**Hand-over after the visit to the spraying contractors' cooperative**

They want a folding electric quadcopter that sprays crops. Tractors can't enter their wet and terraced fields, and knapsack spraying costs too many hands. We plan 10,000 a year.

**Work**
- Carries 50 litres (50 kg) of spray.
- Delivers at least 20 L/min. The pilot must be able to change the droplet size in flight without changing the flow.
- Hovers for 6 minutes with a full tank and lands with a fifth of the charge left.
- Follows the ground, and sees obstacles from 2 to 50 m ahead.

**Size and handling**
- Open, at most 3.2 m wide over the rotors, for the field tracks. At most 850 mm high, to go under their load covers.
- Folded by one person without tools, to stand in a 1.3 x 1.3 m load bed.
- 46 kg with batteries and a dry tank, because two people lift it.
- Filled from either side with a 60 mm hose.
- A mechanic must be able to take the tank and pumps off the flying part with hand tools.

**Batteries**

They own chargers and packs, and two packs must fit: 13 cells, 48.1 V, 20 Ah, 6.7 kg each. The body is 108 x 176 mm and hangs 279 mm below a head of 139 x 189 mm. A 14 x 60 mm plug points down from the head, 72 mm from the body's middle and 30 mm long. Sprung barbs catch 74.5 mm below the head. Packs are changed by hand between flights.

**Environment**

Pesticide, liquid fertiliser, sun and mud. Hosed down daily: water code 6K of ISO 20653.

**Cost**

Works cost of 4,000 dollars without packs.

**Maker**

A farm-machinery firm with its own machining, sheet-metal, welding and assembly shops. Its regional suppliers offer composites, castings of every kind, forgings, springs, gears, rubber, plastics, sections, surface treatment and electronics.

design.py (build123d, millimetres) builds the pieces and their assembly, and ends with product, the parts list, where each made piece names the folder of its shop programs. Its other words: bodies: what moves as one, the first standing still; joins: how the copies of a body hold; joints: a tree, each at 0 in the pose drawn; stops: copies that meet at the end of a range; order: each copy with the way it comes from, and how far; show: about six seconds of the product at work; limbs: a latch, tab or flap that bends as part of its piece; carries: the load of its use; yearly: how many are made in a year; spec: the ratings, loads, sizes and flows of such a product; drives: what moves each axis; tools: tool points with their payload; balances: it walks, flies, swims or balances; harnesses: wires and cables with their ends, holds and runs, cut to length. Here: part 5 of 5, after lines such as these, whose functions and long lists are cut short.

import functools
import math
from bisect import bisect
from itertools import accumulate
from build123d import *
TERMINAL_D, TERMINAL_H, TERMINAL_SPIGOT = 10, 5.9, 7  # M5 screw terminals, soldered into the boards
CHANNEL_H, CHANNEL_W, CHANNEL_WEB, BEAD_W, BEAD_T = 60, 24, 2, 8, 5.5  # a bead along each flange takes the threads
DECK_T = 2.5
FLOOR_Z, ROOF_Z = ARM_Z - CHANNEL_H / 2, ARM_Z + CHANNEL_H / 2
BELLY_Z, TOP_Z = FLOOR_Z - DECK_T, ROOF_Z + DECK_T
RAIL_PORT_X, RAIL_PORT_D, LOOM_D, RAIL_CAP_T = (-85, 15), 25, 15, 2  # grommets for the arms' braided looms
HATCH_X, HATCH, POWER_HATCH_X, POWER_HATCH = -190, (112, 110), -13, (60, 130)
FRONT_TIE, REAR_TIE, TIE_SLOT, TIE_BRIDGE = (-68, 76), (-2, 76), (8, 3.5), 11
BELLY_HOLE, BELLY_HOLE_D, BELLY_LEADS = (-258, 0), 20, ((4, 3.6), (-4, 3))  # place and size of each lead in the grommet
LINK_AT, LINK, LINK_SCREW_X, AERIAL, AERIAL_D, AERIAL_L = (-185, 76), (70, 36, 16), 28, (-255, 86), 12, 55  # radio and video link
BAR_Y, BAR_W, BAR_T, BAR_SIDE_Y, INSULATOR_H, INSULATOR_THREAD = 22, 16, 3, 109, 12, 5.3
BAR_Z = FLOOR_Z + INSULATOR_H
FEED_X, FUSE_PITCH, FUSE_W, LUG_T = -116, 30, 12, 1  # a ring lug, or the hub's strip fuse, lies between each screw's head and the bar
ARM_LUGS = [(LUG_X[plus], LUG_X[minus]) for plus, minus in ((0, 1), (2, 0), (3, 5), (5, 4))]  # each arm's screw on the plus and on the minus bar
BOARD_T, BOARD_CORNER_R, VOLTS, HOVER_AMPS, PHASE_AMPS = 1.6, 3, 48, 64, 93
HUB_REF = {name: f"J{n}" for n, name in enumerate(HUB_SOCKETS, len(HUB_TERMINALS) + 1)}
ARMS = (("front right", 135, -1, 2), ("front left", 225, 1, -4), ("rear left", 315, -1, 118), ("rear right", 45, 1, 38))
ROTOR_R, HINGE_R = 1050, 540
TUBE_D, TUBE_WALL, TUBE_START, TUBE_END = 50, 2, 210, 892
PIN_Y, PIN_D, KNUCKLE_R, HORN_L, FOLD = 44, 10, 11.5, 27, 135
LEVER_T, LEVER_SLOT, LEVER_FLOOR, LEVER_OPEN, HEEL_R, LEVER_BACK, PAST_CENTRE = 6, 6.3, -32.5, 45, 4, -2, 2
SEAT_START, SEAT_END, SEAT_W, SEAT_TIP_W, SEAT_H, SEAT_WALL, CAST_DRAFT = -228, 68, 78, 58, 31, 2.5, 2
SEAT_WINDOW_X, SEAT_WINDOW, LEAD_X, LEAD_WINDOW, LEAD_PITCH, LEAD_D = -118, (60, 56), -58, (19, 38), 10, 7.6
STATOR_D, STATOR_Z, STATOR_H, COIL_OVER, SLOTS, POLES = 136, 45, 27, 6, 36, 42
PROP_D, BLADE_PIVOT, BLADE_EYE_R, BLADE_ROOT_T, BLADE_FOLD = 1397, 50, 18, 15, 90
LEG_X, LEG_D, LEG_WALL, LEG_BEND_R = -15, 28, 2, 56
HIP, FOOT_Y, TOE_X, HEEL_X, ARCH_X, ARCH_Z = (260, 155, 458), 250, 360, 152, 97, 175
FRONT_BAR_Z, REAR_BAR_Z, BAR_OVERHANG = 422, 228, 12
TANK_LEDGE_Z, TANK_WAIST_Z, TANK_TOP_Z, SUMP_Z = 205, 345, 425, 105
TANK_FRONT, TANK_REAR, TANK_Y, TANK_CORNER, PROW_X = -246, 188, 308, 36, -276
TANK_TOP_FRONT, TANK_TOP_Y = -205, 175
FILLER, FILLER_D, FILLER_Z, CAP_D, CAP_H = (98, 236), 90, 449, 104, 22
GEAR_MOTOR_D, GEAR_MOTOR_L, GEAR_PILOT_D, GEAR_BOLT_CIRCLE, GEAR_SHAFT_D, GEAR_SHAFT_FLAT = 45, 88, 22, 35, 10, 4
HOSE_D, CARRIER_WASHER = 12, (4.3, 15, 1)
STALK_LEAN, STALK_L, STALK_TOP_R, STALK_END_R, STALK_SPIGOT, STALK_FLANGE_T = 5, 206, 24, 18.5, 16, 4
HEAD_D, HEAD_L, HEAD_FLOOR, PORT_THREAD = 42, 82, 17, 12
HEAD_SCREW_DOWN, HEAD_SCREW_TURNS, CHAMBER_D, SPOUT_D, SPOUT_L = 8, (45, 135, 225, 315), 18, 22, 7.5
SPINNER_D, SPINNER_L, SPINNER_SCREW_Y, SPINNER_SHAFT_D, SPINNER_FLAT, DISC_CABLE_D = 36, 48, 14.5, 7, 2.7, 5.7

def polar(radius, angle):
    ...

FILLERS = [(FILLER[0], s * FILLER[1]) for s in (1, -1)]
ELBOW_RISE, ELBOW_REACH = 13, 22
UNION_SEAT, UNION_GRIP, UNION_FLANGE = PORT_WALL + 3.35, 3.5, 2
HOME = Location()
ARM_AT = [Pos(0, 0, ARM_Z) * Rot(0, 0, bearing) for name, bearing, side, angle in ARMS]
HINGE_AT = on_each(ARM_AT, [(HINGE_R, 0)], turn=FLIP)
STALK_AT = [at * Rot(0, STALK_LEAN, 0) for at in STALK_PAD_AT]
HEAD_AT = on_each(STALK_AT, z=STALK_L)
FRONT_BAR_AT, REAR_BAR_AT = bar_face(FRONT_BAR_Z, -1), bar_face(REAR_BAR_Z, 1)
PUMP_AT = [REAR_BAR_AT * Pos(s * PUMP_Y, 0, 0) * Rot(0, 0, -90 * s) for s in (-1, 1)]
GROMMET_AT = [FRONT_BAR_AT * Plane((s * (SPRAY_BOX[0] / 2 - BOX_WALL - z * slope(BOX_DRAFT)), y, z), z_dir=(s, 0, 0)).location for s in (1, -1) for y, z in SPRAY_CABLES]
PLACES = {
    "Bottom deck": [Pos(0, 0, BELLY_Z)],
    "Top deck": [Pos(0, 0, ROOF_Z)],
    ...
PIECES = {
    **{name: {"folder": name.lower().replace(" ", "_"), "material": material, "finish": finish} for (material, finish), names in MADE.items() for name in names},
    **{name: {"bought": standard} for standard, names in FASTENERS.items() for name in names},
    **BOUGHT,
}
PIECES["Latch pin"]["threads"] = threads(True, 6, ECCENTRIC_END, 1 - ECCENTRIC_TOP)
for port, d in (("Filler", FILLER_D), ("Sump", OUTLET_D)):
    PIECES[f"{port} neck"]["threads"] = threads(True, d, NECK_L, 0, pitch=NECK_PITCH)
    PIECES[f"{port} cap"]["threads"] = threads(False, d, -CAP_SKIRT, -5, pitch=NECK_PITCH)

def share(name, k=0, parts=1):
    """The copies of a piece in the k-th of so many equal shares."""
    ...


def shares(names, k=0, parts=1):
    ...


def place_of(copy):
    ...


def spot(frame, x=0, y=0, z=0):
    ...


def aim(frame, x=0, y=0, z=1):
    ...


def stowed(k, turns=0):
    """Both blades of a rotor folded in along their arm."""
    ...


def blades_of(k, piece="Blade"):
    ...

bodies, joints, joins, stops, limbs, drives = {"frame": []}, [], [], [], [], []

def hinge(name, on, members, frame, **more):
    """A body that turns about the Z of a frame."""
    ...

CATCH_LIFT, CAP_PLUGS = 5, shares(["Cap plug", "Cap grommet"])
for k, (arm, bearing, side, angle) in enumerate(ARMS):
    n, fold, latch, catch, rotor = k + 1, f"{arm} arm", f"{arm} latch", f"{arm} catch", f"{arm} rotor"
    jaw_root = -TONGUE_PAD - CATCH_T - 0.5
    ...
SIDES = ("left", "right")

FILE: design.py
for k, side in enumerate(SIDES):
    n, pump, disc = k + 1, f"{side} pump", f"{side} atomizer"
    hinge(pump, "frame", shares(["Pump shaft", "Carrier plate", "Roller pin", "Roller inner ring", "Carrier washer", "Carrier screw"], k, 2), PUMP_AT[k])
    for r, copy in enumerate(share("Pump roller", k, 2)):
        outer, inner = (share(f"Roller {ring} ring", 3 * k + r, 6) for ring in ("outer", "inner"))
        hinge(f"{side} roller {r + 1}", pump, [copy, *outer], place_of(copy))
        joins += [[ring, copy, "press"] for ring in outer] + [[ring, f"Roller pin-{3 * k + r + 1}", "press"] for ring in inner]
    hinge(disc, f"rear {side} arm", shares(["Atomizer shaft", "Atomizer disc", "Disc cover", "Disc nut"], k, 2), PLACES["Atomizer shaft"][k])
    drives.append({"joint": pump, "by": [f"Pump motor-{n}", f"Pump shaft-{n}"], "rated": 2.5, "peak": 5, "speed": 600 * 6})
    drives.append({"joint": disc, "by": [f"Atomizer motor-{n}", f"Atomizer shaft-{n}"], "rated": 0.21, "peak": 0.4, "speed": 16000 * 6})
    joins += [[pin, plate, "press"] for pin in share("Roller pin", k, 2) for plate in share("Carrier plate", k, 2)]
    joins += [[copy, f"Pump tube-{n}", how] for name, how in (("Pump union", "press"), ("Ear clamp", "crimp")) for copy in share(name, k, 2)]
    joins += [[nut, f"Copper bar-{n}", "press"] for nut in share("Lug nut")[k::2]]
    joins += [[f"Disc cover-{n}", f"Atomizer disc-{n}", "weld"], [f"Hub terminal-{n}", "Hub board-1", "solder"], [f"Guide seal-{n}", "Bottom deck-1", "glue"]]
    joins += [[copy, f"Rail-{n}", "press"] for copy in shares(["Rail grommet", "Coax grommet"], k, 2)] + [[copy, f"Rail-{n}", "glue"] for copy in share("Rail cap")[1 - k::2]]
    joins += [[f"Vent-{n}", f"Filler cap-{n}", "press"], [f"Battery-{n}", f"Battery guide-{n}", "snap"]]
CLINCHED = {"Nose nut": "Front member-1", "Spray box nut": "Front bar-1", "Cover nut": "Top deck-1", "Damper nut": "Top deck-1", "Standoff": "Bottom deck-1"}
joins += [[copy, "Tank-1", "weld"] for copy in shares(["Filler neck", "Sump neck", "Tank foot"])] + [[*pair, "overmould"] for pair in zip(share("Foot insert"), share("Tank foot"))]
joins += [[copy, "Top deck-1", "glue"] for copy in shares(["Top gasket", "Power gasket"])]
joins += [[copy, other, "press"] for name, other in CLINCHED.items() for copy in share(name)]
joins += [["Level grommet-1", "Tank-1", "press"], ["Level sensor-1", "Level grommet-1", "press"], ["Belly grommet-1", "Bottom deck-1", "press"], ["Drain valve-1", "Bottom deck-1", "press"], *([copy, "Bottom deck-1", "glue"] for copy in share("Tie cap")), *([copy, "Spray box-1", "press"] for copy in share("Spray grommet"))]


# ---------------------------------------------------------------- order of assembly

UP, DOWN, AHEAD, BACK = (0, 0, 1), (0, 0, -1), (1, 0, 0), (-1, 0, 0)


def put(names, way=UP, travel=40):
    """Steps for copies that each come from a direction of their own frame."""
    ways = {}
    for copy in names:
        ways.setdefault(tuple(aim(place_of(copy), *way)), []).append(copy)
    return [{"put": same, "from": list(direction), "travel": travel} for direction, same in ways.items()]


def group(name, steps, way, travel):
    return [{"group": name, "steps": steps}, {"put": ["@" + name], "from": list(way), "travel": travel}]


def moulded_in(inserts, mouldings, way):
    """Each moulding comes with its insert in it."""
    return [step for insert, moulding in zip(inserts, mouldings) for step in group(f"{moulding.lower()} as moulded", put([insert]) + put([moulding]), way, 40)]


def motor_steps(k):
    of = lambda *names: shares(names, k, 4)
    lower, upper = zip(of("Bearing outer ring"), of("Bearing inner ring"))
    bell = put(of("Motor bell")) + put(of("Magnet ring"), DOWN) + put(of("Motor shaft"), UP, 110)
    return (put(of("Motor base")) + put(of("Wave washer"), UP, 80) + put(lower, UP, 80) + put(of("Bearing spacer"), UP, 70) + put(upper) + put(of("Circlip")) + put(of("Stator"), UP, 60)
            + group(f"bell {k + 1}", bell, UP, 100) + put(of("Shaft washer")) + put(of("Shaft nut")))


def propeller_steps(k):
    of = lambda *names: shares(names, k, 4)
    plates, washers = of("Hub plate"), of("Blade washer")
    return put(plates[:1]) + put(washers[:2] + of("Hub pillar")) + moulded_in(blades_of(k, "Spar"), blades_of(k), UP) + put(washers[2:]) + put(of("Blade spring")) + put(plates[1:]) + put(of("Blade bolt")) + put(of("Blade nut"))


def arm_steps(k):
    of = lambda *names: shares(names, k, 4)
    seat = (motor_steps(k) + group(f"seat {k + 1}", put(of("Motor seat")) + put(of("Lead grommet")), DOWN, 40) + put(of("Motor bolt"))
            + group(f"controller {k + 1}", put(of("Controller board")) + put(of("Terminal", "Thermal pad")), UP, 40) + put(of("Controller gasket")) + put(of("Controller cover")) + put(of("Controller screw")))
    outer = (put(of("Hinge tongue")) + put(of("Hinge bush")) + put(of("Latch roller"), (0, -1, 0)) + put(of("Latch pin")) + put(of("Latch washer")) + put(of("Latch nut"))
             + put(of("Outer tube"), AHEAD, 90) + put(of("Catch"), (0, -1, 0), 60) + put(of("Tongue screw")) + put(of("Tube bung"))
             + group(f"motor {k + 1}", seat, UP, 60) + put(of("Terminal screw")) + group(f"cap {k + 1}", put(of("Seat cap")) + put([CAP_PLUGS[k]] + of("Seat gasket")), DOWN, 40)
             + put(of("Seat screw")) + put(of("Guard"), UP, 60) + put(of("Guard screw"), UP, 50) + put(of("Hinge spring")))
    return (put(of("Hinge fork")) + put(of("Inner tube"), BACK, 90) + put(of("Fork screw", "Root bung")) + group(f"outer arm {k + 1}", outer, aim(ARM_AT[k], *AHEAD), 40)
            + put(of("Hinge pin"), UP, 80) + put(of("Hinge nut")) + put(of("Latch lever"), (0.1, -1, 0)) + put(of("Lever pin")))


def pump_steps(k):
    of = lambda *names: shares(names, k, 2)
    plates, out = of("Carrier plate"), aim(PUMP_AT[k])
    rollers = [step for r in range(3 * k, 3 * k + 3) for step in group(f"roller {r + 1}", put(share("Pump roller", r, 6)) + put(shares(["Roller outer ring", "Roller inner ring"], r, 6)), out, 40)]
    return (put(of("Pump motor", "Pump shaft"), DOWN, 70) + put(of("Pump housing"), UP, 50) + put(of("Pump screw"), UP, 60)
            + group(f"pump tube {k + 1}", put(of("Pump tube")) + put(of("Ear clamp"), DOWN) + put(of("Pump union")), out, 70)
            + group(f"carrier {k + 1}", put(plates[:1]) + put(of("Roller pin")) + rollers + put(plates[1:]), out, 50)
            + put(of("Carrier washer")) + put(of("Carrier screw")) + put(of("Pump lid"), DOWN) + put(of("Lid screw")))


def atomizer_steps(k):
    of = lambda *names: shares(names, k, 2)
    return (put(of("Atomizer head")) + put(of("Atomizer motor", "Atomizer shaft"), DOWN, 110) + put(of("Atomizer screw"))
            + group(f"disc {k + 1}", put(of("Atomizer disc")) + put(of("Disc cover")), aim(HEAD_AT[k]), 40) + put(of("Disc nut")) + put(of("Shutoff valve")))


def every(*names):
    return shares(names)


cap_steps = [step for k in range(2) for step in group(f"filler cap {k + 1}", put(share("Filler cap", k, 2)) + put(share("Filler gasket", k, 2), DOWN) + put(share("Vent", k, 2)), UP, 40)]
tank_steps = (put(every("Tank")) + moulded_in(every("Foot insert"), every("Tank foot"), DOWN) + put(every("Filler neck", "Sump neck")) + put(every("Strainer"), DOWN, 70) + put(every("Sump cap")) + put(every("Sump elbow"))
              + put(every("Level grommet")) + put(every("Level sensor"), UP, 320) + cap_steps)
box_steps = (put(every("Front bar")) + put(every("Spray box nut")) + put(every("Spray box")) + put(every("Spray box screw"), UP, 50) + put(every("Spray grommet"), UP, 15)
             + put(every("Spray board")) + put(every("Spray board screw")))
module_steps = (put(every("Leg")) + put(every("Tank bearer")) + put(every("Bearer sleeve"), DOWN) + put(every("Bearer bolt"), UP, 50) + put(every("Bearer nut"))
                + group("tank", tank_steps, UP, 500) + put(every("Tank screw"))
                + group("pumps", put(every("Rear bar")) + pump_steps(0) + pump_steps(1), aim(REAR_BAR_AT, 0, -1, 0), 400)
                + group("spray box", box_steps, aim(FRONT_BAR_AT, 0, 1, 0), 200)
                + put(every("Bar sleeve"), DOWN) + put(every("Bar bolt"), UP, 50) + put(every("Bar nut"), UP, 28))
bar_steps = [step for k in range(2) for step in group(f"copper bar {k + 1}", put(share("Copper bar", k, 2)) + put(share("Lug nut")[k::2]), DOWN, 40)]
lower_frame = (put(every("Bottom deck")) + put(every("Standoff"), DOWN) + put(every("Belly grommet", "Drain valve", "Insulator")) + put(share("Insulator washer", 0, 2))
               + put(share("Insulator screw", 0, 2)) + put(every("Module socket"), DOWN) + put(every("Module socket nut", "Radio link", "Aerial")) + put(every("Link screw", "Aerial nut"))
               + group("hub board", put(every("Hub board")) + put(every("Hub terminal")), UP, 40) + put(every("Board screw"))
               + group("main bus", put(every("Battery socket")) + bar_steps + put(every("Post screw")), UP, 40) + put(share("Insulator washer", 1, 2)) + put(share("Insulator screw", 1, 2))
               + put(every("Feed fuse", "Return link")) + put(every("Feed screw")) + put(every("Rail", "Side member"), (0, -1, 0), 80) + put(every("Rail grommet", "Coax grommet", "Rail cap"), DOWN, 20)
               + put(every("Leg socket")) + put(every("Leg screw"), UP, 60) + put(every("Leg nut"))
               + group("front member", put(every("Front member")) + put(every("Nose nut")), UP, 80) + put(every("Cross member"), UP, 80) + put(every("Belly screw")) + put(share("Arm clamp", 0, 2), DOWN, 70))
upper_frame = put(every("Top deck")) + put(every("Cover nut", "Damper nut")) + put(every("Handle", "Antenna", "Damper")) + put(every("Handle screw"), UP, 30) + put(every("Handle nut", "Antenna nut"))
nose_steps = put(every("Bulkhead")) + put(every("Camera", "Terrain radar")) + put(every("Sensor screw"))
platform_steps = (lower_frame + [step for k in range(4) for step in group(f"arm {k + 1}", arm_steps(k), UP, 100)] + put(share("Arm clamp", 1, 2))
                  + put(every("Stalk")) + [{"put": [copy], "path": [[20 * v for v in aim(place_of(copy))], [80 * v for v in aim(place_of(copy), 0, 1, 0)]]} for copy in every("Stalk screw")]
                  + [step for k in range(2) for step in group(f"atomizer {k + 1}", atomizer_steps(k), aim(HEAD_AT[k]), 70)] + put(every("Head screw"))
                  + put(every("Lug screw"), UP, 60) + group("top deck", upper_frame, UP, 60) + put(every("Deck screw", "Root screw")) + put(every("Clamp bolt"), UP, 90) + put(every("Clamp nut"))
                  + put(every("Battery guide"), UP, 150) + put(every("Guide screw", "Socket screw", "Guide seal", "Tie cap", "Top gasket", "Power gasket"))
                  + group("sensors", nose_steps, BACK, 30) + put(every("Radar")) + put(every("Radar screw"), UP, 70) + put(every("Nose"), UP, 110) + put(every("Nose screw"))
                  + put(every("Flight case")[:1], DOWN) + put(every("Flight board")) + put(every("Flight case")[1:]) + put(every("Flight screw")))
order = (module_steps + group("platform", platform_steps, UP, 120) + put(every("Module bolt"), UP, 60) + put(every("Module nut"), UP, 20)
         + put(every("Spray gasket")) + put(every("Spray lid"), UP, 20) + put(every("Spray lid screw"), UP, 20) + put(every("Top cover", "Power cover"), UP, 90) + put(every("Cover screw"), UP, 80)
         + [step for k in range(4) for step in group(f"propeller {k + 1}", propeller_steps(k), UP, 60)] + put(every("Hub screw"), UP, 50) + put(every("Battery"), UP, 360))


# ---------------------------------------------------------------- wiring and hoses
# Rails: two 13S packs in parallel give the copper bars 48 V, 255 A in a hover with a full tank. The hub board takes 17 A through a 30 A fuse bolted
#   to the plus bar, fuses it for the spray module (8 A), each atomizer (6.3 A) and the radio link, and makes 12 V for both radars and 5 V for the flight board.
# Rotor motors: a controller board at each arm's end, on screw terminals: 64 A in that hover (93 A in each phase) and at most 160 A,
#   a limit that it holds by its shunts and its temperature sensor; they need no encoder and have no brake.
#   They have a CAN bus of their own, and each an isolated pulse line from the flight board that takes over if the bus fails.
# Pump motors: their own drivers, 3.1 A each at 2 N m, fused (5 A) and set by the spray board over the pump cables. The level sensor reports to the spray board.
# Atomizer motors: their own drivers, in the rear arms' harnesses, on a second CAN bus with the spray board and the radars. Both buses run at 500 kbit/s.
#   The flight, controller and spray boards have a 60 V TVS array for each bus at its socket.
# Stop: the switch on each pack cuts all power; the pilot's stop comes by the radio link, which also sends the camera's video, and goes to every driver.

harnesses = []
BUS = (("CANH", "yellow"), ("CANL", "green"))
MOTOR_BUS = (("MOTOR_H", "yellow"), ("MOTOR_L", "green"))
SERIAL = (("UPLINK", "white"), ("DOWNLINK", "blue"))


def harness(name, after, ends, runs, holds=None, **content):
    harnesses.append({"name": name, "after": after, "ends": ends, "holds": holds or {}, "runs": runs, **content})


def end(copy, by, at, out, **more):
    """A terminal at a point of a copy, in that piece's own coordinates."""
    frame = place_of(copy)
    return {"on": copy, "by": by, "at": spot(frame, *at), "out": aim(frame, *out), **more}


def socket(board, ref, **more):
    return {"board": board, "ref": ref, **more}


def hub(name, **more):
    return socket("Hub board-1", HUB_REF[name], **more)


def spray_box(ref):
    """The housing goes on behind the grommet, and is plugged before the lid shuts."""
    return socket("Spray board-1", ref, fitted_in_place=True)


def grip(copy, z, y=0):
    return {"by": copy, "at": spot(place_of(copy), 0, y, z), "along": aim(place_of(copy))}


def tie(copy, frame, at, along):
    return {"tie": copy, "at": spot(frame, *at), "along": aim(frame, *along)}


def taped(copy, at, along=AHEAD):
    return {"by": "tape", "on": copy, "at": list(at), "along": list(along)}


def cable(kind, d, start, finish, cores):
    """Cores as (net, colour, amps), from pin 1 on at both ends."""
    return {"kind": kind, "d": d, "from": start, "to": finish, "cores": [[net, str(pin), str(pin), colour, amps] for pin, (net, colour, amps) in enumerate(cores, 1)]}


def supplied(rail, amps, signals=BUS):
    return [(rail, "red", amps), ("GND", "black", amps), *((net, colour, 0.05) for net, colour in signals)]


def singles(start, finish, cores, power, signal):
    return [[net, f"{start}.{pin}", f"{finish}.{pin}", f"{power if pin < 3 else signal} {colour}", amps] for pin, (net, colour, amps) in enumerate(cores, 1)]


LUG_RUNS, ROOT_RUNS, HINGE_RUN = [(48, 102), (110, 48), (100, 52), (52, 98)], (83, 160), 765  # free lengths: to each arm's two lugs, to the front and rear arms' roots, and through an arm
BAY_OPEN, COVER_OPEN, BARS_ON, MODULE_ON = "Head screw-8", "Flight screw-4", "Bar nut-4", "Module nut-4"  # the steps after which harnesses are laid

for k, (arm, bearing, side, angle) in enumerate(ARMS):
    n, rear, s = k + 1, k > 1, 1 if "right" in arm else -1
    controller, terminals, closed = f"Controller board-{n}", share("Terminal", k, 4), share("Controller screw", k, 4)[-1]
    lug = lambda copy, out: end(copy, "ring M5", (0, 0, TERMINAL_H), out, row=list(DOWN), after=closed)
    ends = {name: {"on": f"Copper bar-{bar}", "by": "ring M5", "at": [x, y, BAR_Z + BAR_T], "out": [0, s, 0], "row": list(UP)} for name, bar, x, y in zip(("plus", "minus"), (1, 2), ARM_LUGS[k], (BAR_Y, -BAR_Y))}
    ends |= {"bus": hub(arm, keyed="by its label and length"), "plus post": lug(terminals[0], BACK), "minus post": lug(terminals[1], BACK), "command": socket(controller, "J6", after=closed)}
    holds = {"deck": tie("Bottom deck-1", HOME, ((REAR_TIE if rear else FRONT_TIE)[0], s * FRONT_TIE[1], FLOOR_Z + LOOM_D / 2), (0, s, 0)),
             "rail": grip(f"Rail grommet-{2 + s + rear}", CHANNEL_WEB / 2), "root": grip(f"Root bung-{n}", -2), "bung": grip(f"Tube bung-{n}", -2)}
    runs = [["plus", LUG_RUNS[k][0], "deck"], ["minus", LUG_RUNS[k][1], "deck"], ["deck", 59, "rail"],
            {"via": ["rail", ROOT_RUNS[rear], "root", HINGE_RUN, spot(HINGE_AT[k]), "bung"], "cover": "braid"},
            ["bung", 72, "plus post"], ["bung", 72, "minus post"], ["bung", 95, "command"]]
    cables = [cable("2x2x0.14 twisted pair cable", 3.8, "bus", "command", [(net, colour, 0.05) for net, colour in (*MOTOR_BUS, (f"PULSE_{n}>PULSE", "white"), ("GND>PULSE_RETURN", "brown"))])]
    if rear:
        ends |= {"disc supply": hub(f"{SIDES[k - 2]} atomizer", keyed="by its label"),
                 "disc": end(f"Atomizer motor-{k - 1}", "M12 power", (0, 0, -SPINNER_L), DOWN, after=f"Shutoff valve-{k - 1}", fitted_in_place=True)}
        holds |= {"bay": taped("Bottom deck-1", (FEED_X + 11, s * 50, FLOOR_Z + 4.5)), "cap": grip(CAP_PLUGS[k], -2)}
        runs += [["bus", 75, "bay"], ["disc supply", 110, "bay"], ["bay", 125, "deck"], ["bung", 165, "cap", 185, "disc"]]
        cables.append(cable("4x0.5 cable", DISC_CABLE_D, "disc supply", "disc", supplied("DISC_" + "LR"[k - 2], 5)))
    else:
        runs.append(["bus", 130, "deck"])
    harness(f"{arm} arm", BAY_OPEN, ends, runs, holds, cables=cables,
            wires=[["VBAT", "plus.1", "plus post.1", "10 mm2 silicone red", HOVER_AMPS], ["GND", "minus.1", "minus post.1", "10 mm2 silicone black", HOVER_AMPS]])
    for phase, terminal, y in zip("UVW", terminals[2:], (LEAD_PITCH, 0, -LEAD_PITCH)):
        harness(f"{arm} motor lead {phase}", closed, {"post": lug(terminal, AHEAD), "coils": end(f"Stator-{n}", "lead", (LEAD_X, y, -COIL_OVER), DOWN)},
                [["post", 108, "grommet", 41, "coils"]], {"grommet": grip(f"Lead grommet-{n}", SEAT_WALL / 2, y)}, wires=[[phase, "post.1", "coils.1", "16 mm2 silicone black", PHASE_AMPS]])

harness("module socket leads", BAY_OPEN, {"hub": hub("module", fitted_in_place=True), "socket": end("Module socket-1", "lead", (0, 0, 10), UP)},
        [{"via": ["hub", 75, "socket"], "cover": "twisted"}], wires=singles("hub", "socket", supplied("PUMPS", 6.3), "AWG18", "AWG22"))
harness("flight link", COVER_OPEN, {"hub": hub("flight"), "flight": socket("Flight board-1", "J1")},
        [{"via": ["hub", 115, [HATCH_X, -14, TOP_Z + 8], "flight"], "cover": "twisted"}],
        wires=singles("hub", "flight", supplied("+5V", 0.5, (*BUS, *MOTOR_BUS, *SERIAL, *((f"PULSE_{n + 1}", "orange") for n in range(4)))), "AWG26", "AWG28"))
harness("radio link lead", BAY_OPEN, {"hub": hub("link"), "link": end("Radio link-1", "JST PH 4", (0, 0, LINK[2]), UP, row=list(AHEAD))},
        [{"via": ["hub", 60, "link"], "cover": "twisted"}], wires=singles("hub", "link", supplied("VBAT", 0.2, SERIAL), "AWG24", "AWG26"))
harness("radar lead", COVER_OPEN, {"hub": hub("radar"), "radar": end("Radar-1", "lead", (0, 0, -6), DOWN)}, [["hub", 90, "radar"]], cables=[cable("4x0.14 cable", 3.6, "hub", "radar", supplied("+12V", 0.5))])
harness("terrain radar lead", COVER_OPEN, {"hub": hub("terrain", fitted_in_place=True), "radar": end("Terrain radar-1", "lead", (0, 0, -3), DOWN)},
        [["hub", 71, "belly", 59, "radar"]], {"belly": grip("Belly grommet-1", DECK_T / 2, BELLY_LEADS[0][0])}, cables=[cable("4x0.14 cable", BELLY_LEADS[0][1], "hub", "radar", supplied("+12V", 0.2))])
harness("camera lead", COVER_OPEN, {"link": end("Radio link-1", "JST GH 4", (-24, -8, LINK[2]), UP, row=list(AHEAD), fitted_in_place=True), "camera": end("Camera-1", "lead", (0, 0, -3), DOWN)},
        [["link", 94, "deck", 80, "belly", 59, "camera"]],
        {"deck": taped("Bottom deck-1", (BELLY_HOLE[0] + 4, 42, FLOOR_Z + BELLY_LEADS[1][1] / 2), (-0.6, -0.8, 0)), "belly": grip("Belly grommet-1", DECK_T / 2, BELLY_LEADS[1][0])},
        cables=[cable("4x0.08 screened cable", BELLY_LEADS[1][1], "link", "camera", [("+5V", "red", 0.4), ("USB_DM", "white", 0.02), ("USB_DP", "green", 0.02), ("GND", "black", 0.4)])])
for n, s in enumerate((1, -1), 1):
    harness(f"antenna lead {n}", COVER_OPEN, {"flight": socket("Flight board-1", f"J{n + 1}", exit=[0, s, 0], fitted_in_place=True), "antenna": end(f"Antenna-{n}", "lead", (0, 0, -12), DOWN)},
            [["antenna", 37, "rail", 140, [HATCH_X - 20, s * 45, ROOF_Z - 5], "deck", 75, "flight"]],
            {"rail": grip(f"Coax grommet-{3 - n}", CHANNEL_WEB / 2), "deck": taped("Top deck-1", (HATCH_X + 20, s * (HATCH[1] / 2 + 6), TOP_Z + 0.7))},
            cables=[{"kind": "coax", "d": 1.13, "from": "antenna", "to": "flight"}])
    harness(f"aerial lead {n}", BAY_OPEN, {"link": end("Radio link-1", "U.FL", (-30, 7 + 4 * s, LINK[2]), UP, exit=list(BACK)), "aerial": end(f"Aerial-{n}", "lead", (0, 0, -10), DOWN)},
            [["aerial", 50, "link"] if s > 0 else ["aerial", 105, "deck", 100, "link"]], {} if s > 0 else {"deck": taped("Bottom deck-1", (AERIAL[0] + 15, 0, FLOOR_Z + 0.7), (0, 1, 0))},
            cables=[{"kind": "coax", "d": 1.13, "from": "aerial", "to": "link"}])

TANK_CABLE_Y, TANK_CABLE_Z = 128, TANK_TOP_Z + 3
harness("module cable", MODULE_ON, {"box": spray_box("J1"), "plug": end("Module socket-1", "M12 power", (0, 0, -12), DOWN, exit=[-0.6, -0.8, 0], row=[0.8, -0.6, 0])},
        [["box", 50, "grommet", 145, spot(GROMMET_AT[0], z=30)[:2] + [HIP[2]], "plug"]], {"grommet": grip("Spray grommet-1", 1)}, cables=[cable("4x0.75 cable", 6, "box", "plug", supplied("VBAT", 6.3))])
harness("level sensor lead", BARS_ON, {"box": spray_box("J4"), "sensor": end("Level sensor-1", "lead", (-18, 0, 6), BACK)},
        [["box", 52, "grommet", 145, spot(FRONT_BAR_AT, -TANK_CABLE_Y, 38, 0), "front", 101, "middle", 110, "sensor"]],
        {"grommet": grip("Spray grommet-3", 1), **{name: taped("Tank-1", (TANK_TOP_FRONT + x, y, TANK_CABLE_Z), (0.8, -0.6, 0)) for name, x, y in (("front", 25, 95), ("middle", 105, 35))}},
        cables=[cable("3x0.34 cable", 5.6, "box", "sensor", supplied("+5V", 0.02, [("LEVEL", "white")]))])

HOSE_TIES, HOSE_DROP = ((400, 25), (690, 25), (790, 10)), -(TUBE_D + HOSE_D) / 2  # radius, and angle toward the hinge pin, which saves slack
# The hoses are tied under the rear arms, and the slack that folding needs hangs below the hinge
HOSE = {"kind": "black PU hose", "d": HOSE_D, "from": "in", "to": "out"}
SUCTION_RUNS, DELIVERY_RUNS = ([268], [380, spot(PUMP_AT[1], 0, UNION_SEAT, -CHANNEL_W - 3 * HOSE_D)]), (335, 425)  # the right suction hose rises between tank and rear bar
for k, (side, s) in enumerate(zip(SIDES, (-1, 1))):
    n, mouth, arm = k + 1, ((ELBOW_REACH, 0, ELBOW_RISE), AHEAD), ARM_AT[k + 2]
    suction, delivery = share("Pump union", k, 2)
    harness(f"{side} pump lead", BARS_ON, {"box": spray_box(f"J{k + 2}"), "motor": end(f"Pump motor-{n}", "lead", (s * (1.5 - GEAR_MOTOR_D / 2), 0, 14 - GEAR_MOTOR_L), (-s, 0, 0))},
            [["box", 47, "grommet", 200, *(spot(FRONT_BAR_AT, -s * TANK_CABLE_Y, y, z) for y, z in ((-40, 2), (-34, -27))), [TANK_TOP_FRONT - 3, s * TANK_CABLE_Y, TANK_CABLE_Z], "front",
              301, "rear", 140, [TANK_REAR + 2, s * TANK_CABLE_Y, TANK_CABLE_Z], "wall", 150, "motor"]],
            {"grommet": grip(f"Spray grommet-{2 * n}", 1), "front": taped("Tank-1", (TANK_TOP_FRONT + 50, s * TANK_CABLE_Y, TANK_CABLE_Z)), "rear": taped("Tank-1", (TANK_REAR - 45, s * TANK_CABLE_Y, TANK_CABLE_Z)),
             "wall": taped("Tank-1", (TANK_REAR + 3, s * TANK_CABLE_Y, TANK_WAIST_Z), DOWN)},
            cables=[cable("4x0.5 cable", 5.7, "box", "motor", supplied(f"PUMP_{side[0].upper()}", 3.1, [(f"{net}_{side[0].upper()}", colour) for net, colour in (("SPEED", "white"), ("TACHO", "blue"))]))])
    harness(f"{side} suction hose", MODULE_ON, {"in": end(f"Sump elbow-{n}", "fitting", *mouth), "out": end(suction, "fitting", *mouth)}, [["in", *SUCTION_RUNS[k], "out"]], cables=[HOSE])
    holds = {name: tie(f"{tube} tube-{k + 3}", arm, (r, *polar(HOSE_DROP, 90 - turn)), AHEAD) for name, tube, (r, turn) in zip(("root", "knee", "wrist"), ("Inner", "Outer", "Outer"), HOSE_TIES)}
    harness(f"{side} delivery hose", MODULE_ON, {"in": end(delivery, "fitting", *mouth), "out": end(f"Shutoff valve-{n}", "fitting", *mouth)},
            [["in", DELIVERY_RUNS[k], [LEG_X + HIP[0] + 38, s * HIP[1], FRONT_BAR_Z], "root", 310, spot(arm, HINGE_R, -10, 2 * HOSE_DROP), "knee", 102,
              "wrist", 318, spot(arm, ROTOR_R - 130, 0, HOSE_DROP - 10), "stalk", 125, "out"]],
            {**holds, "stalk": tie(f"Stalk-{n}", STALK_AT[k], (-26.5, 0, 2 * STALK_L / 3), UP)}, cables=[HOSE])


def flight(turns, spraying):
    """Diagonal rotors turn alike; pumps and discs join in over the crop."""
    return {**{f"{arm} rotor": side * 360 * turns for arm, bearing, side, angle in ARMS}, **{f"{side} {part}": rate * spraying for side in SIDES for part, rate in (("pump", 360), ("atomizer", 1440))}}


def folding(part, value):
    return {f"{arm[0]} {part}": value for arm in ARMS}


product = {
    "name": "P100 Pro spraying quadcopter",
    "yearly": 10000,
    "pieces": PIECES,
    "bodies": bodies,
    "joins": joins,
    "joints": joints,
    "stops": stops,
    "limbs": limbs,
    "drives": drives,
    "tools": [{"on": "Tank-1", "at": [LEG_X, 0, (TANK_LEDGE_Z + TANK_WAIST_Z) / 2], "payload_kg": 50}],
    "balances": True,
    "carries": [{"on": ["Tank-1"], "newtons": 490}],
    "harnesses": harnesses,
    "order": order,
    "show": [
        {"move": flight(2, 0), "seconds": 1.5, "steady": True},
        {"move": flight(8, 3), "seconds": 3, "steady": True},
        {"move": {joint: value for k in range(4) for joint, value in stowed(k, 10).items() if joint.endswith("rotor")}, "seconds": 1},
        {"move": {**folding("blade 1", BLADE_FOLD), **folding("blade 2", -BLADE_FOLD), **folding("catch", CATCH_LIFT)}, "seconds": 0.8},
        {"move": folding("latch", LEVER_OPEN), "seconds": 0.4},
        {"move": folding("arm", FOLD), "seconds": 2},
    ],
    "spec": {"grams": 46000, "volts": VOLTS,
             "flows": [{"of": "water", "bar": 0, "in": [*filler, FILLER_Z - 5], "out": spot(head, 0, CHAMBER_D / 2 - 2, HEAD_L)} for filler, head in zip(FILLERS[::-1], HEAD_AT)]},
}
